**Kick-off: studio side cabinet**

Home and project studios want one black cabinet beside the desk: an open bay for 19-inch equipment, a closed compartment for records and leads, and a top for a small mixer. We plan 2,000 a year. Works cost should stay under €230.

**Fit**
- At most 850 mm wide and 700 mm deep. The top must stand level with a 765 mm desk.
- The bay takes EIA-310 front panels, 482.6 mm wide, at least 12 units (533 mm) high, with 480 mm of clear depth. The equipment runs warm, so its rear needs air.
- The compartment takes fifty 12-inch records (sleeves 315 mm square, 3.5 mm thick).
- Flat cable bundles of 110 x 20 mm leave the bay at floor level. Mains plugs 40 mm across pass into the closed compartment.
- An 85 mm high floor sweeper must pass underneath.

**Loads**
- 400 N on the top, 500 N in the bay, 150 N in the compartment, all at once.
- 300 N sideways at the top when fully loaded; 300 N sideways on any one support when dragged.
- 150 N hung on the opened compartment front. The cabinet must not tip, even empty with the top loaded.

**Use**
- Heated rooms, with floors up to 10 mm out of level.
- The compartment's front stays shut by itself, closes without a bang, opens with under 20 N, and never blocks the bay.
- Ships flat. The customer builds it, and can take it apart, with hand tools. At most 45 kg built, for two people to lift.

**Means**
We have the usual furniture works: panel saws, routers, presses, a spray booth, a metal shop with machining, forming, welding and coating, and an assembly hall. Outside suppliers offer castings, mouldings, glass, tube, extrusions, upholstery and catalogue fittings.

# The design

## What the loads come to

The contents weigh 1,050 N and the cabinet about 400 N, so 1,450 N stands on the floor. On an uneven floor two diagonal feet carry it all: 725 N each.

Tipping is worst when the cabinet is empty, with 400 N on the top's front edge and 150 N on the open door. The front feet stand 253 mm ahead of mid-depth. The edge is 72 mm beyond them and the open door's free edge up to 284 mm, so the tipping moment is 400 × 0.072 + 150 × 0.284 = 71 N·m. The cabinet's own weight holds it down with about 400 × 0.25 = 100 N·m. The feet therefore belong close to the corners.

## Bay and compartment side by side

The rack panel fixes the bay's width at 485 mm. The desk's height, less the legs and two boards, leaves it 607 mm high. A 203 mm compartment and three 25 mm uprights bring the width to 763 mm. The carcass is 570 mm deep, and the top runs 40 mm further forward.

| Question | Option | At the brief's limits | Result |
|---|---|---|---|
| Compartment front | Sliding door | 248 mm panel slides over half the bay | Out |
| | Door set into the opening | Needs an even gap on four sides of a carcass the customer squares | Out |
| | Hinged door lying on the front | Hides small errors, clears the bay | Chosen |
| Bay rear | Full panel | Stiff, but shuts in heat and cables | Out |
| | Two rails | 306 mm of height stays open | Chosen |
| Base | Plinth | Stops the sweeper | Out |
| | Four legs | 105 mm under the bottom | Chosen |
| Board | 25 mm MDF | 0.056 m³ × 750 kg/m³ + 2.5 kg of fittings = 45 kg, no slack | Out |
| | 18 mm plywood | Lighter, but the bottom could sag 2.7 times as far, and the legs' inserts would have to be shorter | Out |
| | 25 mm plywood | 0.056 × 680 + 2.5 = 41 kg | Chosen |

Chipboard is cheaper, but it holds screws poorly near edges, where the back and the legs are fastened. The cost aim settles the finish: sheet bought with black melamine on both faces, plus 1 mm edge band, replaces priming, sanding and spraying.

If the bottom alone carried 1,050 N spread over the 699 mm between feet, it would sag about 1 mm (5WL³/384EI, E taken as 6 GPa).

## Joints a customer can undo

Glue would rule out flat shipping. Cam locks draw each joint shut with half a turn of a screwdriver, and dowels carry the shear. Each upright has three cams and two dowels at each end. The cams face inwards, so the outer faces stay clean.

## Keeping the open bay square

Each rear rail is 150 mm high, with two cams 96 mm apart at each end. If the rails alone took the 300 N push, each of their four ends would see 300 × 607 / 4 = 46 N·m. The further pin acts 122 mm from the rail's far edge, so it pulls about 370 N. The compartment's screwed back shares this load.

The rails sit 7 mm in from the rear. Flush with it, their dowel holes would leave only 1.5 mm of wood beside the rebate for the back. Each rail has a 127 × 25 mm cable notch, one at the floor and one under the top.

## A door that clears the bay

The door is 248 × 629 × 15 mm on two sprung soft-close hinges, so it needs no latch. It stops 2 mm short of the bay. Open to 105°, its front corner clears the carcass by 1 mm and its back edge stands 2.2 mm into the opening. The shelf has 3 mm of play at each side, so it slides out past that edge.

With 150 N on the open door's free edge, the load hangs up to 289 mm ahead of the hinge plates' screws. The hinges are 448 mm apart, so each sees 150 × 289 / 448 = 97 N horizontally, and about 75 N downwards.

Door gap, door and knob add up to 39 mm, so the top's 40 mm overhang covers them.

The shelf normally sits one hole above mid-height, which leaves 333 mm below it for 315 mm sleeves. At mid-height there would be only 301 mm.

## Legs that reach the corners

A plate large enough for four screws, centred over a foot 32 mm from both edges, would stick out past the board. The legs therefore splay: the plate lies inboard and the tip reaches the corner.

Each foot is an M8 bolt in a nylon pad. Levelling the top with the desk uses 3 mm of travel and the floor up to 10 mm more. The thread stays fully engaged for 13.5 mm. At 13 mm out, a 300 N side force bends the bolt at the leg's tip: 300 × 33 / 26.6 mm³ = 370 MPa, against 640 MPa yield for class 8.8. A 30 mm bolt would have no clearance to the leg's leaning wall, so 25 mm is the length.

The same force pulls the two inner leg screws with about 270 N each.

## Pieces and processes

| Piece | Material | Process and what it asks |
|---|---|---|
| Top, bottom, uprights, rails | 25 mm laminated plywood | Routed and bored; blind holes, cams on one face, ends bored in a jig |
| Door, shelf | 15 mm laminated plywood | Routed in one set-up; 3 mm of wood stays under the hinge cups |
| Compartment back | 6 mm laminated plywood | Routed, countersunk |
| Leg | DC01 sheet, 1.5 mm | Blanked, folded over a mandrel, seam welded; flat faces, one bend radius |
| Leg plate | DC01 sheet, 3 mm | Pierced and blanked in one stroke |
| Leg plug | S235 bar | Sawn, welded in, tapped |
| Foot pad | PA6 | Moulded over the bolt; draft and cored underside |
| Knob | 6061-T6 | Turned and painted; 2,000 a year does not repay a casting die |

Legs are powder coated after welding, with the thread masked.

Bought: 2 hinges, 26 cams with pins, 16 dowels, 16 M6 inserts with screws, 4 M8 bolts, 4 shelf pins, 2 bumpers, edge band, cam covers, a washer and small screws.

## Putting it together

1. The works weld and coat the legs, buy in the moulded feet, band the boards and drive the inserts.
2. With the bottom upside down, screw on the legs and feet.
3. Turn it over. Join left side, rails and divider, and lower this frame onto the bottom, then the right side. Lock the cams.
4. Fit the top and lock its cams. The compartment needs a short driver.
5. Square the carcass and screw the back into its rebates.
6. Lay the shelf on its pins, hang the door, level the feet.

## Against the brief

| Target | Verdict |
|---|---|
| 850 × 700 mm | Met: 763 × 610 mm, knob included |
| Level with 765 mm desk | Met: 762 mm, feet 3 mm out |
| Rack bay | Sizes met: 484.5 mm at the cam covers, 607 mm high, 538 mm deep; rear open; rack rails are an extra, to be confirmed |
| Fifty records | Met: 175 mm of sleeves; 183 mm clear at the narrowest place, beside the hinge arms |
| Cables and plugs | Met: 127 × 25 mm, still 113 mm wide at the bundle's 20 mm height, and 127 × 50 mm |
| Sweeper, 85 mm | Met: 98 mm under the leg screws |
| 10 mm floor error | Met, thread fully engaged |
| Static loads, pushes, door load | To be tested; figures above |
| Tipping | Met: 71 against 100 N·m |
| Front clears bay | Met: 2 mm |
| Stays shut, quiet, under 20 N | To be tested on the bought hinge |
| Flat, hand tools | Met: largest board 763 × 610 mm; screwdrivers, 4 mm hex key, 16 mm spanner |
| 45 kg | 40.8 kg if the plywood is 680 kg/m³; weigh the chosen sheet before release, 750 kg/m³ at most |
| €230 | Not costed; parts and labour must be added up before release. Served by pre-finished sheet, catalogue fittings and a knob without a die |

Weak spots:
- The bay has no rack rails, so nothing holds a front panel yet. Equipment stands on the floor until the owner screws rails to the 25 mm walls. Whoever set the brief must confirm that rails may be an extra.
- The hinge's boring distance and overlay must be checked in the supplier's table before any door is bored.
- The door ends 3 mm short of the cabinet's outer face.
- A panel has only 1.9 mm of total side play at the cam covers, so the carcass must be built square.

design.py (build123d, millimetres) builds the pieces and their assembly, and ends with product, the parts list, where each made piece names the folder of its shop programs. Its other words: bodies: what moves as one, the first standing still; joins: how the copies of a body hold; joints: a tree, each at 0 in the pose drawn; holds_by: the pair that keeps a setting, or hand, or load; stops: copies that meet at the end of a range; loops: pins that close a linkage; order: each copy with the way it comes from, and how far; show: about six seconds of the product at work; comes_out: pulls right out; carries: the load of its use; yearly: how many are made in a year; spec: the ratings, loads, sizes and flows of such a product.

FILE: design.py
"""Flat-pack studio side cabinet: an open equipment bay, a compartment behind a hinged door, four splayed legs."""
from math import hypot, radians, sin, sqrt, tan

from build123d import *


# Carcass
BOARD = 25
BAY_W, BAY_H = 485, 607  # takes the 482.6 front panels of EIA-310; rack rails are an extra
COMPARTMENT_W = 203
WIDTH, DEPTH = BAY_W + COMPARTMENT_W + 3 * BOARD, 570
GROUND_GAP = 105
OVERHANG, BEVEL = 40, 18
BAND, EASE = 1, 0.8  # edge band on the free edges, within the boards' sizes, and the radius it is trimmed to
RAIL_H = 150
NOTCH_W, NOTCH_H, NOTCH_R = 127, 25, 20  # cable notches
PANEL_PLAY = 0.5  # round the back and along the rails

# Knock-down joints: 15 mm cam locks and 8 x 30 dowels on the 32 mm system
SYSTEM = 32
CAM_PLACES, CAM_SET = (-7 * SYSTEM, 0, 7 * SYSTEM), 24
COVER_D, COVER_T = 20, 0.5
RAIL_CAM_PLACES = (-1.5 * SYSTEM, 1.5 * SYSTEM)
DOWEL_PLACES, RAIL_DOWEL_PLACES = (-6 * SYSTEM, 6 * SYSTEM), (0,)
CAM_D, CAM_H, CAM_BORE, CAM_DEPTH, CAM_RAMP_R, CAM_THROW, CAM_SLOT = 14.8, 17, 15, 17.5, 5, 0.5, 3.8
PIN_D, PIN_NECK, PIN_HEAD, PIN_THREAD, PIN_THREAD_L, PIN_PILOT, PIN_DEPTH = 7, 3.5, 6.5, 6, 15, 5, 16
DOWEL_D, DOWEL_L = 8, 30
FACE_DEPTH, EDGE_DEPTH = 12, 19  # blind holes in faces and in edges

# Back, screwed into rebates
BACK_T, REBATE = 6, 16
BACK_NOTCH_H = 50  # passes CEE 7/7 and BS 1363 mains plugs
BACK_SCREW_D, BACK_SCREW_L, BACK_HOLE, BACK_PILOT, BACK_PILOT_DEPTH = 3, 25, 3.4, 2, 20
BACK_SCREW_SET, BACK_SCREW_RISES = 9, [n * 4 * SYSTEM for n in range(-2, 3)]

# Shelf
SHELF_PLAY = 3  # at each side, so that it slides out past the open door
SHELF_W, SHELF_D, SHELF_T = COMPARTMENT_W - 2 * SHELF_PLAY, 500, 15
SHELF_Y, SHELF_RISE, SHELF_HOLES = -24, SYSTEM, 7
PEG_D, PEG_L, PEG_SPAN, RECESS_W = 5, 20, 14 * SYSTEM, 6  # shelf pins

# Door and knob
DOOR_W, DOOR_H, DOOR_T, DOOR_GAP = 248, 629, 15, 2
KNOB_INSET, KNOB_D, KNOB_H, KNOB_RIM_Z, KNOB_RIM_R = 36, 28, 22, 17, 2
KNOB_DOME_D, KNOB_STEP, KNOB_BASE_D, KNOB_BASE_H = 21, 0.8, 14, 1.5
KNOB_NECK_D, KNOB_NECK_Z, KNOB_COVE_R, KNOB_FLARE = 8, 7, 7, 70
KNOB_THREAD, KNOB_TAP_DEPTH, KNOB_DRILL, KNOB_DRILL_DEPTH, KNOB_HOLE = 4, 12, 3.3, 14.5, 4.5  # M4
WASHER_D, WASHER_T = 12, 1

# Concealed hinges: 35 mm cup with the 45/9.5 screw pattern, plate on the 37/32 pattern
HINGE_RISES = (-7 * SYSTEM, 7 * SYSTEM)
CUP_EDGE = 7  # the boring distance K, from the door's edge to the bore
OVERLAY = CUP_EDGE + 15  # of a stock straight-arm hinge on its 0 mm plate: 3 short of flush
CUP_BORE, CUP_DEPTH, CUP_SCREW_SPAN, CUP_SCREW_SET = 35, 11.5, 45, 9.5
MOUNT_SET, MOUNT_W, MOUNT_L, FLANGE_W, FLANGE_T, HINGE_PILOT = 37, 20, 42, 14, 2.5, 2.8
CUP_SCREW_L, MOUNT_SCREW_L, MOUNT_PILOT_DEPTH = 14, 20, 19
ARM_END, ARM_W, LINK_W, LINK_T, POCKET_L, POCKET_W, PIVOT_D = 62, 14, 11, 1.5, 30, 16, 2.5
HINGE_PLAY, OUTER_BOW, INNER_BOW = 0.2, 4, 2
OUTER_PIVOTS = ((-14.5, -9.5), (7, -6))  # on arm and cup, from the right side's inner front corner
INNER_PIVOTS = ((-16, 4), (10, -3))
CUP_SWING, INNER_SWING, OUTER_SWING = 139, 33.9, 34.8  # cup on link, links back on arm: 105 degrees open

# Legs
FOOT_INSET, TIP_L, TIP_W = 32, 25, 22
OUTER_LEAN, INNER_LEAN, SIDE_LEAN = 14, 32, 3.5
LEG_T, LEG_BEND_R = 1.5, 1
PLATE_L, PLATE_W, PLATE_T, PLATE_R, PLATE_X = 82, 76, 3, 8, -43
BOLT_D, BOLT_HOLE, VENT_D = 6, 7, 8  # M6 in coarse holes of ISO 273
BOLT_PITCH = (32, 56)  # the heads clear a 4 mm fillet weld round the leg
INSERT_D, INSERT_L, INSERT_PILOT, INSERT_DEPTH = 10, 20, 8, 21
PLUG_W, PLUG_H, PLUG_PLAY = 18, 10, 0.2

# Levelling feet
PAD_D, PAD_H, RIBS, RIB_D = 28.5, 9, 18, 2
HEX_AF, HEX_H, SKIRT_AF, SKIRT_H = 16, 8, 21, 3
FOOT_H = PAD_H + SKIRT_H + HEX_H
PAD_WALL, PAD_WEB, PAD_HUB_D, PAD_FILLET, DRAFT = 2, 2, 16, 0.8, 1  # cored underside
STEM_D, STEM_PITCH, STEM_L, STEM_HEAD_H, STEM_SEAT = 8, 1.25, 25, 5.3, 18.5  # M8

# Places that follow from the sizes
FLOOR_Z = GROUND_GAP + BOARD
MID_Z, CEILING_Z = FLOOR_Z + BAY_H / 2, FLOOR_Z + BAY_H
SIDE_X = (WIDTH - BOARD) / 2
DIVIDER_X = SIDE_X - BOARD - COMPARTMENT_W
BAY_X, COMPARTMENT_X = (DIVIDER_X - SIDE_X) / 2, (DIVIDER_X + SIDE_X) / 2
UPRIGHTS = {-SIDE_X: 1, DIVIDER_X: 1, SIDE_X: -1}  # middle of each, and the way its cams face
CUT_W, CUT_D, TOP_CUT_D = WIDTH - 2 * BAND, DEPTH - 2 * BAND, DEPTH + OVERHANG - 2 * BAND  # before banding
DOOR_CUT_W, DOOR_CUT_H = DOOR_W - 2 * BAND, DOOR_H - 2 * BAND
RAIL_CUT_H, SHELF_CUT_D = RAIL_H - BAND, SHELF_D - 2 * BAND
RAIL_NOTCH, BACK_NOTCH = (NOTCH_W + 2 * BAND, NOTCH_H + BAND, NOTCH_R + BAND), (NOTCH_W, BACK_NOTCH_H, NOTCH_R)
REBATE_Y = CUT_D / 2 - BACK_T
RAIL_Y, RAIL_RISE = REBATE_Y - BOARD / 2, (BAY_H - RAIL_CUT_H) / 2 - PANEL_PLAY
BACK_W, BACK_H = COMPARTMENT_W + 2 * (REBATE - PANEL_PLAY), BAY_H - PANEL_PLAY
BACK_HOLES = [Pos(rise, s * (COMPARTMENT_W / 2 + BACK_SCREW_SET)) for s in (-1, 1) for rise in BACK_SCREW_RISES]
RECESS_X = (COMPARTMENT_W - PEG_L) / 2 + RECESS_W / 4
DOOR_Z = GROUND_GAP + DOOR_H / 2
HINGE_CORNER = Vector(WIDTH / 2 - BOARD, -DEPTH / 2, MID_Z)
CUP_INSET = CUP_EDGE + CUP_BORE / 2
CUP_X = OVERLAY - CUP_INSET
CUP_SCREWS = [Pos(CUP_X - CUP_SCREW_SET, FLANGE_T - DOOR_GAP, s * CUP_SCREW_SPAN / 2) * Rot(X=-90) for s in (-1, 1)]
MOUNT_SCREWS = [Pos(-FLANGE_T, MOUNT_SET, s * SYSTEM / 2) * Rot(Y=-90) for s in (-1, 1)]
LEG_H = GROUND_GAP - PLATE_T - FOOT_H
CORNERS = [Pos(sx * (WIDTH / 2 - FOOT_INSET), sy * (DEPTH / 2 - FOOT_INSET)) * Rot(Z=turn)
           for sx, sy, turn in ((1, -1, -45), (1, 1, 45), (-1, 1, 135), (-1, -1, -135))]
BOLTS = GridLocations(*BOLT_PITCH, 2, 2).locations
LEG_BOLTS = [corner * Pos(PLATE_X, 0) * bolt for corner in CORNERS for bolt in BOLTS]
STEM_PLACE = Pos(Z=STEM_SEAT) * Rot(X=180)
ABOVE, BELOW = (Align.CENTER, Align.CENTER, Align.MIN), (Align.CENTER, Align.CENTER, Align.MAX)


def slope(angle):
    return tan(radians(angle))


def bore(places, diameter, depth=FACE_DEPTH):
    with Locations(*places):
        Hole(diameter / 2, depth)


def countersink(screws, diameter=4, hole=4.4):
    with Locations(screws):
        CounterSinkHole(hole / 2, diameter, counter_sink_angle=90)


def notch(width, height, radius):
    """A cable notch in an edge along y."""
    with BuildSketch() as sketch:
        RectangleRounded(2 * height, width, radius)
    return sketch.sketch


def bore_for_uprights():
    bore([(x, y) for x in UPRIGHTS for y in CAM_PLACES], PIN_PILOT, PIN_DEPTH)
    bore([(x, y) for x in UPRIGHTS for y in DOWEL_PLACES], DOWEL_D)


def bore_for_rails(z):
    with Locations((RAIL_Y, -RAIL_RISE, z), (RAIL_Y, RAIL_RISE, z)):
        bore([(0, y) for y in RAIL_CAM_PLACES], PIN_PILOT, PIN_DEPTH)
        bore([(0, y) for y in RAIL_DOWEL_PLACES], DOWEL_D)


def cam_board(width, length, cams, dowels):
    """A board below z = 0 with cam bores in its face and pin and dowel holes in both ends."""
    with BuildPart() as board:
        with BuildSketch():
            Rectangle(width, length)
        extrude(amount=-BOARD)
        for end in (-1, 1):
            bore([(x, end * (length / 2 - CAM_SET)) for x in cams], CAM_BORE, CAM_DEPTH)
            bore([Pos(x, end * length / 2, -BOARD / 2) * Rot(X=-90 * end) for x in cams + dowels], DOWEL_D, EDGE_DEPTH)
    return board.part


def compartment_wall():
    """An upright with the rebate and pilots for the back, and two rows of shelf pin holes."""
    with BuildPart() as wall:
        add(cam_board(CUT_D, BAY_H, CAM_PLACES, DOWEL_PLACES))
        with BuildSketch(), Locations((REBATE_Y + BACK_T / 2, 0)):
            Rectangle(BACK_T, BAY_H)
        extrude(amount=-REBATE, mode=Mode.SUBTRACT)
        bore([Pos(REBATE_Y, y, -BACK_SCREW_SET) * Rot(Y=90) for y in BACK_SCREW_RISES], BACK_PILOT, BACK_PILOT_DEPTH)
        with Locations((SHELF_Y, 0)), GridLocations(PEG_SPAN, SYSTEM, 2, SHELF_HOLES):
            Hole(PEG_D / 2, PEG_L / 2)
    return wall.part


def make_top():
    with BuildPart() as top:
        with BuildSketch(), Locations((0, -OVERHANG / 2)):
            Rectangle(CUT_W, TOP_CUT_D)
        extrude(amount=BOARD)
        split(bisect_by=Plane((0, -CUT_D / 2 - OVERHANG, BEVEL), z_dir=(0, 1, 1)))
        bore_for_uprights()
    return top.part


def make_bottom():
    with BuildPart() as bottom:
        with BuildSketch():
            Rectangle(CUT_W, CUT_D)
        extrude(amount=-BOARD)
        bore_for_uprights()
        bore([Pos(Z=-BOARD) * bolt * Rot(X=180) for bolt in LEG_BOLTS], INSERT_PILOT, INSERT_DEPTH)
    return bottom.part


def make_left_side():
    with BuildPart() as side:
        add(cam_board(CUT_D, BAY_H, CAM_PLACES, DOWEL_PLACES))
        bore_for_rails(0)
    return side.part


def make_divider():
    with BuildPart() as divider:
        add(compartment_wall())
        bore_for_rails(-BOARD)
    return divider.part


def make_right_side():
    with BuildPart() as side:
        add(compartment_wall())
        with Locations([(MOUNT_SET - DEPTH / 2, rise) for rise in HINGE_RISES]):
            bore([(0, -SYSTEM / 2), (0, SYSTEM / 2)], HINGE_PILOT, MOUNT_PILOT_DEPTH)
    return side.part


def make_rear_rail():
    with BuildPart() as rail:
        add(cam_board(RAIL_CUT_H, BAY_W, RAIL_CAM_PLACES, RAIL_DOWEL_PLACES))
        with BuildSketch(), Locations((RAIL_CUT_H / 2, 0)):
            add(notch(*RAIL_NOTCH))
        extrude(amount=-BOARD, mode=Mode.SUBTRACT)
    return rail.part


def make_back():
    with BuildPart() as back:
        with BuildSketch():
            Rectangle(BACK_H, BACK_W)
            with Locations((BACK_H / 2, 0)):
                add(notch(*BACK_NOTCH), mode=Mode.SUBTRACT)
        extrude(amount=-BACK_T)
        countersink(BACK_HOLES, BACK_SCREW_D, BACK_HOLE)
    return back.part


def make_shelf():
    with BuildPart() as shelf:
        with BuildSketch():
            Rectangle(SHELF_W, SHELF_CUT_D)
        extrude(amount=-SHELF_T)
        with BuildSketch(), GridLocations(2 * RECESS_X + PEG_L, PEG_SPAN, 2, 2):
            SlotCenterToCenter(PEG_L, RECESS_W)
        extrude(amount=-PEG_D, mode=Mode.SUBTRACT)
    return shelf.part


def make_door():
    with BuildPart() as door:
        with BuildSketch():
            Rectangle(DOOR_CUT_W, DOOR_CUT_H)
        extrude(amount=-DOOR_T)
        bore([(DOOR_W / 2 - KNOB_INSET, 0)], KNOB_HOLE, DOOR_T)
        with Locations([(CUP_INSET - DOOR_W / 2, MID_Z + rise - DOOR_Z) for rise in HINGE_RISES]):
            Hole(CUP_BORE / 2, FACE_DEPTH)
            bore([(CUP_SCREW_SET, s * CUP_SCREW_SPAN / 2) for s in (-1, 1)], HINGE_PILOT)
    return door.part


def knob_outline():
    """From the apex over the raised dome, the round rim and the waist to the base."""
    rim_x, ring_z = KNOB_D / 2 - KNOB_RIM_R, KNOB_RIM_Z + KNOB_RIM_R
    neck, base = (KNOB_NECK_D / 2, KNOB_NECK_Z), (KNOB_BASE_D / 2, KNOB_BASE_H)
    with BuildLine() as outline:
        dome = TangentArc((0, KNOB_H), (KNOB_DOME_D / 2, ring_z + KNOB_STEP), tangent=(1, 0))
        Polyline(dome @ 1, (KNOB_DOME_D / 2 + KNOB_STEP, ring_z), (rim_x, ring_z))
        rim = JernArc((rim_x, ring_z), (1, 0), KNOB_RIM_R, -90 - KNOB_FLARE)
        cove = JernArc(neck, (0, 1), KNOB_COVE_R, -KNOB_FLARE)
        Line(rim @ 1, cove @ 1)
        TangentArc(neck, base, tangent=(0, -1))
        Line(base, (KNOB_BASE_D / 2, 0))
    return outline.wire()


def make_knob():
    with BuildPart() as knob:
        with BuildSketch(Plane.XZ):
            with BuildLine():
                add(knob_outline())
                Polyline((KNOB_BASE_D / 2, 0), (0, 0), (0, KNOB_H))
            make_face()
        revolve(axis=Axis.Z)
        with Locations(Rot(X=180)):
            CounterBoreHole(KNOB_DRILL / 2, KNOB_THREAD / 2, KNOB_TAP_DEPTH, KNOB_DRILL_DEPTH)
    return knob.part


def inside_leg(way, z, play=0):
    """(x, z) on the inside of the leg's outer (way 1) or inner (way -1) wall; the tip lies on z = 0."""
    lean = slope(OUTER_LEAN if way > 0 else INNER_LEAN)
    return way * (TIP_L / 2 - (LEG_T + play) * hypot(1, lean)) - z * lean, z


def leg_mandrel():
    """The room inside the leg. It ends where the square-cut edges of the leaning walls reach tip and plate."""
    heel, shoulder = LEG_T * sin(radians(INNER_LEAN)), LEG_H - LEG_T * sin(radians(OUTER_LEAN))
    tip = TIP_W / 2 - LEG_T
    top = tip + LEG_H * slope(SIDE_LEAN)
    with BuildPart() as mandrel:
        with BuildSketch(Plane.XZ):
            Polygon(inside_leg(-1, heel), inside_leg(1, 0), inside_leg(1, shoulder), inside_leg(-1, LEG_H), align=None)
        extrude(amount=TIP_W, both=True)
        with BuildSketch(Plane.YZ):
            Polygon((-tip, 0), (tip, 0), (top, LEG_H), (-top, LEG_H), align=None)
        extrude(amount=LEG_H, both=True, mode=Mode.INTERSECT)
        fillet(mandrel.edges().sort_by(SortBy.LENGTH)[-4:], LEG_BEND_R)
    return mandrel.part


def make_leg():
    with BuildPart() as leg:
        thicken(leg_mandrel().faces().sort_by(Axis.Z)[1:-1], LEG_T)
    return leg.part


def make_leg_plate():
    with BuildPart() as plate:
        with BuildSketch():
            RectangleRounded(PLATE_L, PLATE_W, PLATE_R)
            Circle(VENT_D / 2, mode=Mode.SUBTRACT)
            with Locations(BOLTS):
                Circle(BOLT_HOLE / 2, mode=Mode.SUBTRACT)
        extrude(amount=PLATE_T)
    return plate.part


def make_leg_plug():
    corners = [inside_leg(way, z, PLUG_PLAY) for way, z in ((-1, 0), (1, 0), (1, PLUG_H), (-1, PLUG_H))]
    with BuildPart() as plug:
        with BuildSketch(Plane.XZ):
            Polygon(corners, align=None)
        extrude(amount=PLUG_W / 2, both=True)
        Hole(STEM_D / 2)
    return plug.part


def make_foot_stem():
    """ISO 4017 M8 x 25."""
    with BuildPart() as stem:
        with BuildSketch():
            RegularPolygon(13 / 2, 6, major_radius=False)
        extrude(amount=STEM_HEAD_H)
        Cylinder(STEM_D / 2, STEM_L, align=BELOW)
    return stem.part


def pad_pockets():
    """One pocket under the stem's head, and six round the hub with webs between them."""
    hub, deep = PAD_HUB_D / 2, STEM_SEAT - STEM_HEAD_H - PAD_WALL
    with BuildPart() as pockets:
        with BuildSketch(Plane.XZ), Locations((hub, 0)):
            Trapezoid(PAD_D / 2 - PAD_WALL - hub, PAD_H - PAD_WALL, 90 - DRAFT, align=Align.MIN)
        revolve(axis=Axis.Z)
        with BuildSketch(*(Plane.XZ.rotated((0, 0, turn)) for turn in (0, 60, 120))):
            Trapezoid(PAD_WEB, PAD_H, 90 + DRAFT, align=(Align.CENTER, Align.MIN))
        extrude(amount=PAD_D, both=True, mode=Mode.SUBTRACT)
        Cone(hub - PAD_WALL, hub - PAD_WALL - deep * slope(DRAFT), deep, align=ABOVE)
        fillet(pockets.edges().filter_by_position(Axis.Z, PAD_WALL, FOOT_H), PAD_FILLET)
    return pockets.part


def pad_form():
    """The ribbed pad with its spanner hexagon."""
    with BuildPart() as pad:
        Cone(PAD_D / 2, PAD_D / 2 - PAD_H * slope(DRAFT), PAD_H, align=ABOVE)
        with PolarLocations(PAD_D / 2 - RIB_D / 8, RIBS):
            Cone(RIB_D / 2, RIB_D / 2 - PAD_H * slope(DRAFT), PAD_H, align=ABOVE)
        for z, flats in ((PAD_H, SKIRT_AF), (PAD_H + SKIRT_H, HEX_AF), (FOOT_H, HEX_AF - 2 * HEX_H * slope(DRAFT))):
            with BuildSketch(Plane.XY.offset(z)):
                RegularPolygon(flats / 2, 6, major_radius=False)
        loft(ruled=True)
    return pad.part


def make_foot_pad():
    with BuildPart() as pad:
        add(pad_form())
        add([pad_pockets(), STEM_PLACE * make_foot_stem()], mode=Mode.SUBTRACT)
    return pad.part


# Edge bands as the edge bander leaves them: x along the board's edge, z out of it

def edge_band(length, width=BOARD):
    with BuildPart() as band:
        Box(length, width, BAND, align=ABOVE)
        fillet(band.edges().filter_by(Axis.X).group_by(Axis.Z)[-1], EASE)
    return band.part


def top_band(side):
    """For the top's left (side -1) or right (side 1) end, trimmed along the bevel."""
    with BuildPart() as band:
        add(edge_band(TOP_CUT_D))
        split(bisect_by=Plane((side * TOP_CUT_D / 2, BOARD / 2 - BEVEL), z_dir=(-side, -1, 0)))
    return band.part


def make_left_top_band():
    return top_band(-1)


def make_right_top_band():
    return top_band(1)


def make_nose_band():
    """Folded warm over the top's nose and bevel."""
    half, crease = BOARD / 2, BOARD / 2 - BEVEL
    with BuildPart() as band:
        with BuildSketch(Plane.YZ) as section:
            Polygon((-half, 0), (crease, 0), (half, -BEVEL), (half, BAND * sqrt(2) - BEVEL),
                    (crease + BAND * slope(45 / 2), BAND), (-half, BAND), align=None)
            fillet(section.vertices().group_by(Axis.Y)[-1], EASE)
        extrude(amount=WIDTH / 2, both=True)
    return band.part


def make_notch_band():
    """Lines a rail's cable notch."""
    with BuildPart() as band:
        with BuildSketch(Plane.ZX):
            add(notch(*RAIL_NOTCH))
            add(notch(NOTCH_W, NOTCH_H, NOTCH_R), mode=Mode.SUBTRACT)
        extrude(amount=BOARD / 2, both=True)
        fillet([edge for face in band.faces() for wire in face.inner_wires() for edge in wire.edges()], EASE)
        split(bisect_by=Plane.XY, keep=Keep.BOTTOM)
    return band.part


def make_bottom_end_band():
    return edge_band(CUT_D)


def make_long_band():
    return edge_band(WIDTH)


def make_upright_band():
    return edge_band(BAY_H)


def make_rebate_band():
    return edge_band(BAY_H, BOARD - REBATE)


def make_rail_band():
    return edge_band(BAY_W)


def make_shelf_band():
    return edge_band(SHELF_W, SHELF_T)


def make_door_end_band():
    return edge_band(DOOR_CUT_W, DOOR_T)


def make_door_side_band():
    return edge_band(DOOR_H, DOOR_T)


# Bought fittings

def cross_recess(z, size):
    with Locations((0, 0, z)), PolarLocations(0, 2, angular_range=180):
        Box(size, size / 5, 1.5, align=BELOW, mode=Mode.SUBTRACT)


def make_cam():
    """Locked on a pin that comes from +x; the gate on the other side passes over the pin's neck."""
    with BuildPart() as cam:
        Cylinder(CAM_D / 2, CAM_H, align=BELOW)
        cross_recess(0, 7)
        with Locations((-CAM_THROW, 0, PIN_D / 2 - BOARD / 2)):
            Cylinder(CAM_RAMP_R, CAM_DEPTH, align=BELOW, mode=Mode.SUBTRACT)
        with Locations((0, (PIN_HEAD - CAM_BORE) / 2, -BOARD / 2)):
            Box(CAM_BORE, CAM_BORE, CAM_SLOT, mode=Mode.SUBTRACT)
        with Locations((-CAM_BORE / 2, 0, -BOARD / 2)):
            Box(CAM_BORE, CAM_SLOT, CAM_DEPTH, align=BELOW, mode=Mode.SUBTRACT)
    return cam.part

def make_cam_pin():
    head_z = CAM_SET - CAM_RAMP_R + CAM_THROW + sqrt(PIN_HEAD**2 - CAM_SLOT**2) / 2  # the ball bears on the ramp
    with BuildPart() as pin:
        Cylinder(PIN_THREAD / 2, PIN_THREAD_L, align=BELOW)
        Cylinder(PIN_D / 2, CAM_SET - CAM_BORE / 2 - 1, align=ABOVE)
        Cylinder(PIN_NECK / 2, head_z, align=ABOVE)
        with Locations((0, 0, head_z)):
            Sphere(PIN_HEAD / 2)
        cross_recess(head_z + PIN_HEAD / 2, 4)
    return pin.part


def make_cam_cover():
    with BuildPart() as cover:
        Cylinder(COVER_D / 2, COVER_T, align=ABOVE)
    return cover.part


def plain_pin(diameter, length):
    with BuildPart() as pin:
        Cylinder(diameter / 2, length, align=ABOVE)
        chamfer(pin.edges().filter_by(GeomType.CIRCLE), diameter / 10)
    return pin.part


def make_dowel():
    return plain_pin(DOWEL_D, DOWEL_L)


def make_shelf_pin():
    return plain_pin(PEG_D, PEG_L)


def make_insert():
    with BuildPart() as insert:
        Cylinder(INSERT_D / 2, INSERT_L, align=BELOW)
        Hole(BOLT_D / 2)
    return insert.part


def make_leg_screw():
    """ISO 7380 M6 x 16."""
    with BuildPart() as screw:
        Cylinder(10.5 / 2, 3.3, align=ABOVE)
        fillet(screw.edges().sort_by(Axis.Z)[-1], 2.8)
        Cylinder(BOLT_D / 2, 16, align=BELOW)
        with BuildSketch(Plane.XY.offset(3.3)):
            RegularPolygon(4 / 2, 6, major_radius=False)
        extrude(amount=-2, mode=Mode.SUBTRACT)
    return screw.part


def make_knob_screw():
    """ISO 7045 M4 x 25."""
    with BuildPart() as screw:
        Cylinder(8 / 2, 3.1, align=ABOVE)
        fillet(screw.edges().sort_by(Axis.Z)[-1], 1.6)
        Cylinder(KNOB_THREAD / 2, 25, align=BELOW)
        cross_recess(3.1, 4)
    return screw.part


def make_knob_washer():
    """ISO 7093 M4."""
    with BuildPart() as washer:
        Cylinder(WASHER_D / 2, WASHER_T, align=ABOVE)
        Hole(4.3 / 2)
    return washer.part


def wood_screw(length, d=4):
    """Countersunk."""
    with BuildPart() as screw:
        with BuildSketch(Plane.XZ):
            Polygon((0, -length), (0.2, -length), (d / 2, 1.2 * d - length), (d / 2, -d / 2), (d, 0), (0, 0),
                    align=None)
        revolve(axis=Axis.Z)
        cross_recess(0, d)
    return screw.part


def make_back_screw():
    return wood_screw(BACK_SCREW_L, BACK_SCREW_D)


def make_cup_screw():
    return wood_screw(CUP_SCREW_L)


def make_plate_screw():
    return wood_screw(MOUNT_SCREW_L)


def make_bumper():
    with BuildPart() as bumper:
        Cone(6.7 / 2, 8 / 2, DOOR_GAP, align=BELOW)
    return bumper.part


def make_hinge_plate():
    """Two wings for the screws, and the dovetail that the arm slides onto."""
    with BuildPart() as plate:
        with BuildSketch(Plane.YZ), Locations((MOUNT_SET, 0)):
            RectangleRounded(MOUNT_W, SYSTEM + FLANGE_W, MOUNT_W / 4)
        extrude(amount=-FLANGE_T)
        with BuildSketch(Plane.XZ.offset(-ARM_END)):
            Polygon((0, -3), (0, 3), (-7, 5), (-7, -5), align=None)
        extrude(amount=MOUNT_L)
        countersink(MOUNT_SCREWS)
    return plate.part


def make_hinge_arm():
    # Its closing spring, damper, adjusting screws and catch for the plate are undrawn
    with BuildPart() as arm:
        with BuildSketch():
            Polygon((-17, -9.5), (-12, -9.5), (-11, 3), (-FLANGE_T, 16), (-FLANGE_T, ARM_END), (-12, ARM_END),
                    (-19.5, 20), (-19.5, 3), (-17, 1), align=None)
            with Locations(OUTER_PIVOTS[0]):
                Circle(PIVOT_D)
        extrude(amount=ARM_W / 2, both=True)
        Box(ARM_END, POCKET_L, LINK_W + HINGE_PLAY, mode=Mode.SUBTRACT)
        with Locations(OUTER_PIVOTS[0], INNER_PIVOTS[0]):
            Cylinder(PIVOT_D / 2, ARM_W)
        add(make_hinge_plate(), mode=Mode.SUBTRACT)
    return arm.part


def make_hinge_cup():
    door_back = Plane.XZ.offset(DOOR_GAP)
    with BuildPart() as cup:
        with BuildSketch(door_back), Locations((CUP_X, 0)):
            Circle((CUP_BORE - HINGE_PLAY) / 2)
        extrude(amount=CUP_DEPTH)
        with BuildSketch(door_back), Locations((CUP_X - CUP_SCREW_SET, 0)):
            SlotCenterToCenter(CUP_SCREW_SPAN, FLANGE_W, rotation=90)
        extrude(amount=-FLANGE_T)
        with BuildSketch(door_back), Locations((CUP_X, 0)):
            Rectangle(POCKET_L, POCKET_W)
        extrude(amount=FACE_DEPTH - 1, both=True, mode=Mode.SUBTRACT)
        with Locations(OUTER_PIVOTS[1], INNER_PIVOTS[1]):
            Cylinder(PIVOT_D / 2, POCKET_W)
        countersink(CUP_SCREWS)
    return cup.part


def hinge_link(pivots, bow):
    with BuildPart() as link:
        with BuildSketch():
            with BuildLine() as spine:
                SagittaArc(*pivots, -bow)
            SlotArc(spine.wire(), LINK_T)
        extrude(amount=LINK_W / 2, both=True)
        for pivot, width in zip(pivots, (LINK_W, POCKET_W - HINGE_PLAY)):
            with Locations(pivot):
                Cylinder((PIVOT_D + LINK_T) / 2, width)
                Hole(PIVOT_D / 2 + 0.03)
    return link.part


def make_outer_link():
    return hinge_link(OUTER_PIVOTS, OUTER_BOW)


def make_inner_link():
    return hinge_link(INNER_PIVOTS, INNER_BOW)


def joint_places(on_upright, on_rail):
    """Places on the joint faces of bottom, top, left side and divider: z into the cam's board, x to its face."""
    uprights = [Plane((x, y, z), (face, 0, 0), (0, 0, way))
                for z, way in ((FLOOR_Z, 1), (CEILING_Z, -1)) for x, face in UPRIGHTS.items() for y in on_upright]
    rails = [Plane((BAY_X - way * BAY_W / 2, RAIL_Y, MID_Z + rise + z), (0, 1, 0), (way, 0, 0))
             for way in (1, -1) for rise in (-RAIL_RISE, RAIL_RISE) for z in on_rail]
    return [plane.location for plane in uprights + rails]


def on_edge(board, x, y, z=-BOARD / 2):
    """A band's place in the middle of the board's edge at x or at y."""
    return board * Plane((x, y, z), (y, -x, 0), (x, y, 0)).location


PINS = joint_places(CAM_PLACES, RAIL_CAM_PLACES)
CAMS = [pin * Pos(BOARD / 2, 0, CAM_SET) * Rot(Y=90) for pin in PINS]
COVERS = CAMS[:2 * len(UPRIGHTS) * len(CAM_PLACES)]
DOWELS = [p * Pos(Z=(EDGE_DEPTH - FACE_DEPTH - DOWEL_L) / 2) for p in joint_places(DOWEL_PLACES, RAIL_DOWEL_PLACES)]
LEFT, DIVIDER, RIGHT = [Plane((x + face * BOARD / 2, 0, MID_Z), (0, 1, 0), (face, 0, 0)).location
                        for x, face in UPRIGHTS.items()]
BOTTOM, TOP_FACE = Pos(Z=FLOOR_Z), Pos(0, -OVERHANG / 2, CEILING_Z + BOARD)
RAILS = [Plane((BAY_X, REBATE_Y, MID_Z + s * RAIL_RISE), (0, 0, s), (0, 1, 0)).location for s in (-1, 1)]
BACK = Plane((COMPARTMENT_X, REBATE_Y + BACK_T, MID_Z), (0, 0, -1), (0, 1, 0)).location
SHELF = Pos(COMPARTMENT_X, SHELF_Y, MID_Z + SHELF_RISE)
PEGS = [SHELF * p * Rot(Y=90) * Pos(Z=-PEG_L / 2) for p in GridLocations(COMPARTMENT_W, PEG_SPAN, 2, 2)]
DOOR = Plane((HINGE_CORNER.X + OVERLAY - DOOR_W / 2, -DEPTH / 2 - DOOR_GAP, DOOR_Z), (-1, 0, 0), (0, 1, 0)).location
KNOB = DOOR * Pos(DOOR_W / 2 - KNOB_INSET, 0)
HINGES = [Pos(HINGE_CORNER) * Pos(Z=rise) for rise in HINGE_RISES]
BUMPERS = [Pos(DIVIDER_X, -DEPTH / 2 - DOOR_GAP, MID_Z + rise) * Rot(X=90) for rise in HINGE_RISES]
WALLS = [("Left side-1", LEFT), ("Divider-1", DIVIDER), ("Right side-1", RIGHT)]
BANDS = {  # the board and the place of each copy
    "Left top band": [("Top-1", on_edge(TOP_FACE, -CUT_W / 2, 0))],
    "Right top band": [("Top-1", on_edge(TOP_FACE, CUT_W / 2, 0))],
    "Nose band": [("Top-1", on_edge(TOP_FACE, 0, -TOP_CUT_D / 2))],
    "Bottom end band": [("Bottom-1", on_edge(BOTTOM, s * CUT_W / 2, 0)) for s in (-1, 1)],
    "Long band": [*[("Bottom-1", on_edge(BOTTOM, 0, s * CUT_D / 2)) for s in (-1, 1)],
                  ("Top-1", on_edge(TOP_FACE, 0, TOP_CUT_D / 2))],
    "Upright band": [*[(name, on_edge(wall, -CUT_D / 2, 0)) for name, wall in WALLS],
                     ("Left side-1", on_edge(LEFT, CUT_D / 2, 0))],
    "Rebate band": [(name, on_edge(wall, CUT_D / 2, 0, -(BOARD + REBATE) / 2)) for name, wall in WALLS[1:]],
    "Rail band": [(f"Rear rail-{n}", on_edge(rail, -RAIL_CUT_H / 2, 0)) for n, rail in enumerate(RAILS, 1)],
    "Notch band": [(f"Rear rail-{n}", on_edge(rail, RAIL_CUT_H / 2, 0)) for n, rail in enumerate(RAILS, 1)],
    "Shelf band": [("Shelf-1", on_edge(SHELF, 0, s * SHELF_CUT_D / 2, (SHELF_T - PEG_D) / 2)) for s in (-1, 1)],
    "Door end band": [("Door-1", on_edge(DOOR, 0, s * DOOR_CUT_H / 2, -DOOR_T / 2)) for s in (-1, 1)],
    "Door side band": [("Door-1", on_edge(DOOR, s * DOOR_CUT_W / 2, 0, -DOOR_T / 2)) for s in (-1, 1)],
}

if __name__ == "__main__":
    rail, leg, plate, plug = make_rear_rail(), make_leg(), make_leg_plate(), make_leg_plug()
    pad, stem, insert, leg_screw = make_foot_pad(), make_foot_stem(), make_insert(), make_leg_screw()
    cam, pin, cover, dowel, peg = make_cam(), make_cam_pin(), make_cam_cover(), make_dowel(), make_shelf_pin()
    arm, cup, outer, inner = make_hinge_arm(), make_hinge_cup(), make_outer_link(), make_inner_link()
    mount, cup_screw, plate_screw, bumper = make_hinge_plate(), make_cup_screw(), make_plate_screw(), make_bumper()
    back_screw = make_back_screw()
    assembly = Compound(children=[
        BOTTOM * make_bottom(),  # Bottom-1
        Pos(Z=CEILING_Z) * make_top(),  # Top-1
        LEFT * make_left_side(),  # Left side-1
        DIVIDER * make_divider(),  # Divider-1
        RIGHT * make_right_side(),  # Right side-1
        *[p * rail for p in RAILS],  # Rear rail
        BACK * make_back(),  # Back-1
        *[BACK * p * back_screw for p in BACK_HOLES],  # Back screw
        SHELF * Pos(Z=-PEG_D / 2) * Rot(X=180) * make_shelf(),  # Shelf-1
        *[p * peg for p in PEGS],  # Shelf pin
        *[p * pin for p in PINS],  # Cam pin
        *[p * cam for p in CAMS],  # Cam
        *[p * cover for p in COVERS],  # Cam cover
        *[p * dowel for p in DOWELS],  # Dowel
        *[p * Pos(Z=FOOT_H) * leg for p in CORNERS],  # Leg
        *[p * Pos(Z=FOOT_H) * plug for p in CORNERS],  # Leg plug
        *[p * Pos(PLATE_X, 0, FOOT_H + LEG_H) * plate for p in CORNERS],  # Leg plate
        *[p * pad for p in CORNERS],  # Foot pad
        *[p * STEM_PLACE * stem for p in CORNERS],  # Foot stem
        *[Pos(Z=GROUND_GAP) * p * Rot(X=180) * insert for p in LEG_BOLTS],  # Insert
        *[Pos(Z=GROUND_GAP - PLATE_T) * p * Rot(X=180) * leg_screw for p in LEG_BOLTS],  # Leg screw
        DOOR * make_door(),  # Door-1
        KNOB * Pos(Z=-DOOR_T) * Rot(X=180) * make_knob(),  # Knob-1
        KNOB * make_knob_washer(),  # Knob washer-1
        KNOB * Pos(Z=WASHER_T) * make_knob_screw(),  # Knob screw-1
        *[p * bumper for p in BUMPERS],  # Bumper
        *[p * mount for p in HINGES],  # Hinge plate
        *[p * arm for p in HINGES],  # Hinge arm
        *[p * outer for p in HINGES],  # Outer link
        *[p * inner for p in HINGES],  # Inner link
        *[p * cup for p in HINGES],  # Hinge cup
        *[p * s * cup_screw for s in CUP_SCREWS for p in HINGES],  # Cup screw
        *[p * s * plate_screw for s in MOUNT_SCREWS for p in HINGES],  # Plate screw
        *[p * make_left_top_band() for _, p in BANDS["Left top band"]],  # Left top band
        *[p * make_right_top_band() for _, p in BANDS["Right top band"]],  # Right top band
        *[p * make_nose_band() for _, p in BANDS["Nose band"]],  # Nose band
        *[p * make_bottom_end_band() for _, p in BANDS["Bottom end band"]],  # Bottom end band
        *[p * make_long_band() for _, p in BANDS["Long band"]],  # Long band
        *[p * make_upright_band() for _, p in BANDS["Upright band"]],  # Upright band
        *[p * make_rebate_band() for _, p in BANDS["Rebate band"]],  # Rebate band
        *[p * make_rail_band() for _, p in BANDS["Rail band"]],  # Rail band
        *[p * make_notch_band() for _, p in BANDS["Notch band"]],  # Notch band
        *[p * make_shelf_band() for _, p in BANDS["Shelf band"]],  # Shelf band
        *[p * make_door_end_band() for _, p in BANDS["Door end band"]],  # Door end band
        *[p * make_door_side_band() for _, p in BANDS["Door side band"]],  # Door side band
    ])


def copies(piece, first, last):
    return [f"{piece}-{n}" for n in range(first, last + 1)]


def put(names, way, travel):
    return {"put": names, "from": way, "travel": travel}


def banded(board):
    """A board, and its bands edge by edge."""
    return [{"put": [board]}, *[put([band], Plane(place).z_dir, 30) for band, on, place in BAND_COPIES if on == board]]


def lock_cams(first, last):
    """Each cam drops over its pin and takes half a turn."""
    faces = {n: Plane(CAMS[n - 1]) for n in range(first, last + 1)}
    return [{**put([f"Cam-{n}"], face.z_dir, 20), "turn": {"at": face.origin, "axis": face.z_dir, "angle": 180}}
            for n, face in faces.items()]


def pivot(point):
    return {"at": HINGE_CORNER + point + (0, 0, HINGE_RISES[0]), "axis": UP}


UP, DOWN, TO_LEFT, TO_RIGHT, TO_FRONT, TO_REAR = [0, 0, 1], [0, 0, -1], [-1, 0, 0], [1, 0, 0], [0, -1, 0], [0, 1, 0]
FOUR = range(1, 5)
FOOT_TURN = 360 * (STEM_SEAT + STEM_L - FOOT_H) / STEM_PITCH
BAND_COPIES = [(f"{band}-{n}", *copy) for band, places in BANDS.items() for n, copy in enumerate(places, 1)]
LAMINATED = {"material": "plywood", "finish": "black plastic"}  # sheet sold with melamine on both faces
HINGE = {"bought": "concealed hinge 35 mm, straight arm, overlay K + 15, 105 degrees, sprung soft-close, plate H0",
         "material": "steel", "finish": "nickel"}
HINGE_PARTS = ("Hinge arm", "Outer link", "Inner link", "Hinge cup")

product = {
    "name": "Studio side cabinet",
    "yearly": 2000,
    "pieces": {
        "Top": {"folder": "top", **LAMINATED},
        "Bottom": {"folder": "bottom", **LAMINATED},
        "Left side": {"folder": "left_side", **LAMINATED},
        "Divider": {"folder": "divider", **LAMINATED},
        "Right side": {"folder": "right_side", **LAMINATED},
        "Rear rail": {"folder": "rear_rail", **LAMINATED},
        "Back": {"folder": "back", **LAMINATED},
        "Shelf": {"folder": "shelf", **LAMINATED},
        "Door": {"folder": "door", **LAMINATED},
        # The knob's solid head is too thick for a zinc die casting, so it is turned
        "Knob": {"folder": "knob", "material": "aluminium 6061-T6", "finish": "black paint"},
        "Leg": {"folder": "leg", "material": "steel DC01", "finish": "black paint"},
        "Leg plate": {"folder": "leg_plate", "material": "steel DC01", "finish": "black paint"},
        "Leg plug": {"folder": "leg_plug", "material": "mild steel S235", "finish": "black paint"},
        "Foot pad": {"folder": "foot_pad", "material": "PA6", "finish": "black plastic"},
        "Foot stem": {"bought": "ISO4017 M8x25"},  # class 8.8
        "Leg screw": {"bought": "ISO7380 M6x16", "finish": "blackened steel"},
        "Knob screw": {"bought": "ISO7045 M4x25"},  # with a locking patch
        "Knob washer": {"bought": "large washer ISO 7093 M4", "material": "steel", "finish": "zinc steel"},
        "Cup screw": {"bought": "WOOD 4x14"},
        "Plate screw": {"bought": "WOOD 4x20"},
        "Back screw": {"bought": "WOOD 3x25"},
        "Shelf pin": {"bought": "shelf support pin 5 x 20", "material": "steel", "finish": "nickel"},
        "Bumper": {"bought": "FOOT 8x2"},
        "Dowel": {"bought": "fluted dowel 8 x 30", "material": "beech", "finish": "beech"},
        "Cam": {"bought": "cam lock 15 for 25 mm board", "material": "zinc", "finish": "zinc"},
        "Cam cover": {"bought": "self-adhesive cover cap 20", "material": "PVC", "finish": "black plastic"},
        "Cam pin": {"bought": "cam lock connecting screw 24", "material": "steel", "finish": "zinc steel", "threads": [
            {"male": True, "d": PIN_THREAD, "pitch": -2, "from": [0, 0, 0], "to": [0, 0, -PIN_THREAD_L]}]},
        "Insert": {"bought": "screw-in wood insert M6x20", "material": "steel", "finish": "zinc steel", "threads": [
            {"male": True, "d": INSERT_D, "pitch": -2.5, "from": [0, 0, 0], "to": [0, 0, -INSERT_L]},
            {"male": False, "d": BOLT_D, "pitch": 1, "from": [0, 0, 0], "to": [0, 0, -INSERT_L]}]},
        **{band: {"bought": f"edge band 1 mm off the roll, cut as {band.lower()}", "material": "ABS",
                  "finish": "black plastic"} for band in BANDS},
        **{part: HINGE for part in ("Hinge plate", *HINGE_PARTS)},
    },
    "bodies": {
        "carcass": ["Bottom-1"],
        "inner links": copies("Inner link", 1, 2),
        "outer links": copies("Outer link", 1, 2),
        "door": ["Door-1", "Knob-1", "Knob screw-1", "Knob washer-1", *copies("Bumper", 1, 2),
                 *copies("Door end band", 1, 2), *copies("Door side band", 1, 2),
                 *copies("Hinge cup", 1, 2), *copies("Cup screw", 1, 4)],
        **{f"foot {n}": [f"Foot pad-{n}", f"Foot stem-{n}"] for n in FOUR},
    },
    "joins": [
        # Unlisted: cams wedge their pins tight, and dowels and shelf pins are pushed in dry
        *[[f"Leg-{n}", f"{piece}-{n}", "weld"] for n in FOUR for piece in ("Leg plate", "Leg plug")],  # MIG
        *[[f"Foot pad-{n}", f"Foot stem-{n}", "overmould"] for n in FOUR],
        *[[f"Cam cover-{n + 1}", ("Left side-1", "Divider-1", "Right side-1")[n // len(CAM_PLACES) % 3], "glue"]
          for n in range(len(COVERS))],
        *[[band, board, "glue"] for band, board, _ in BAND_COPIES],  # hot melt
        *[[name, "Door-1", "glue"] for name in copies("Bumper", 1, 2)],
        *[["Shelf-1", f"Shelf pin-{n}", "rests"] for n in FOUR],
    ],
    "joints": [
        {"name": "inner link", "type": "hinge", "on": "carcass", "moves": "inner links", **pivot(INNER_PIVOTS[0]),
         "range": [-INNER_SWING, 0], "holds_by": ["Hinge arm-1", "Inner link-1"]},
        {"name": "outer link", "type": "hinge", "on": "carcass", "moves": "outer links", **pivot(OUTER_PIVOTS[0]),
         "range": [-OUTER_SWING, 0]},
        {"name": "cup", "type": "hinge", "on": "inner links", "moves": "door", **pivot(INNER_PIVOTS[1]),
         "range": [0, CUP_SWING]},
        # The thread locks itself, and the corner rises while the foot stays on the floor
        *[{"name": f"level {n}", "type": "screw", "on": "carcass", "moves": f"foot {n}", "axis": DOWN,
           "at": corner.position + (0, 0, FOOT_H), "pitch": STEM_PITCH, "range": [0, FOOT_TURN],
           "comes_out": True} for n, corner in zip(FOUR, CORNERS)],
    ],
    "loops": [{"between": ["outer links", "door"], **pivot(OUTER_PIVOTS[1])}],
    "stops": [
        {"joint": "cup", "at": 0, "between": ["Bumper-1", "Upright band-2"]},
        {"joint": "cup", "at": CUP_SWING, "between": ["Outer link-1", "Inner link-1"]},
        *[{"joint": f"level {n}", "at": 0, "between": [f"Foot pad-{n}", f"Leg plug-{n}"]} for n in FOUR],
    ],

    "order": [
        *[{"group": f"leg {n}", "steps": [
            {"put": [f"Leg-{n}"]},
            {"put": [f"Leg plug-{n}"], "path": [corner.x_axis.direction * PLATE_X + (0, 0, GROUND_GAP)]},
            put([f"Leg plate-{n}"], UP, 20)]} for n, corner in zip(FOUR, CORNERS)],
        *[{"group": f"leveller {n}", "steps": [
            {"put": [f"Foot stem-{n}"]},
            put([f"Foot pad-{n}"], DOWN, 30)]} for n in FOUR],  # injected round the head
        *[{"group": f"rail {n}", "steps": banded(f"Rear rail-{n}")} for n in (1, 2)],
        {"group": "shelf", "steps": banded("Shelf-1")},
        *banded("Bottom-1"),  # it lies upside down until the feet are on
        put(copies("Insert", 1, 16), DOWN, 30),
        put([f"@leg {n}" for n in FOUR], DOWN, 30),
        put(copies("Leg screw", 1, 16), DOWN, 110),
        put([f"@leveller {n}" for n in FOUR], DOWN, 30),
        put(copies("Cam pin", 1, 9) + copies("Dowel", 1, 6), UP, 20),
        {"group": "divider", "steps": [
            *banded("Divider-1"),
            put(copies("Cam pin", 23, 26) + copies("Dowel", 15, 16), TO_LEFT, 20)]},
        {"group": "bay", "steps": [
            *banded("Left side-1"),
            put(copies("Cam pin", 19, 22) + copies("Dowel", 13, 14), TO_RIGHT, 20),
            put(["@rail 1", "@rail 2"], TO_RIGHT, 40),
            put(["@divider"], TO_RIGHT, 40),
            *lock_cams(19, 26)]},
        put(["@bay"], UP, 40),
        {"group": "right side", "steps": [
            *banded("Right side-1"),
            put(copies("Hinge plate", 1, 2), TO_LEFT, 20),
            put(copies("Plate screw", 1, 4), TO_LEFT, 30)]},
        put(["@right side"], UP, 40),
        *lock_cams(1, 9),
        put(copies("Dowel", 7, 12), UP, 30),
        {"group": "top", "steps": [*banded("Top-1"), put(copies("Cam pin", 10, 18), DOWN, 20)]},
        put(["@top"], UP, 40),
        *lock_cams(10, 18),
        put(copies("Cam cover", 1, 6) + copies("Cam cover", 10, 15), TO_RIGHT, 20),
        put(copies("Cam cover", 7, 9) + copies("Cam cover", 16, 18), TO_LEFT, 20),
        put(["Back-1"], TO_REAR, 20),
        put(copies("Back screw", 1, len(BACK_HOLES)), TO_REAR, 30),
        put(copies("Shelf pin", 1, 2), TO_RIGHT, 20),
        put(copies("Shelf pin", 3, 4), TO_LEFT, 20),
        {"put": ["@shelf"], "path": [[0, 0, 10], [0, -DEPTH, 0]]},
        {"group": "door", "steps": [
            *banded("Door-1"),
            put(["Knob-1"], TO_FRONT, 20),
            put(["Knob washer-1", *copies("Bumper", 1, 2)], TO_REAR, 20),
            put(["Knob screw-1"], TO_REAR, 30),
            *[put([f"{part}-{n}" for part in HINGE_PARTS], TO_REAR, 30) for n in (1, 2)],
            put(copies("Cup screw", 1, 4), TO_REAR, 80)]},
        put(["@door"], TO_FRONT, 80),  # the arms go onto their plates with the door open
    ],
    "show": [
        {"move": {"cup": CUP_SWING}, "seconds": 2.2},
        {"move": {"cup": CUP_SWING}, "seconds": 0.8},
        {"move": {"cup": CUP_SWING / 4}, "seconds": 1.2},
        {"move": {"cup": 0}, "seconds": 1.8},
    ],
    "carries": [{"on": ["Top-1"], "newtons": 400}, {"on": ["Bottom-1"], "newtons": 500},
                {"on": ["Shelf-1"], "newtons": 150}],
    "spec": {"size": [WIDTH, DEPTH + OVERHANG, CEILING_Z + BOARD], "grams": 40800, "mates": [["Leg plug-1", "M8"]],
             "loads": [{"on": "Knob-1", "newtons": 150, "way": DOWN}, {"joint": "cup", "newtons": 150},
                       {"on": "Foot pad-1", "newtons": 300, "way": TO_LEFT}]},
}
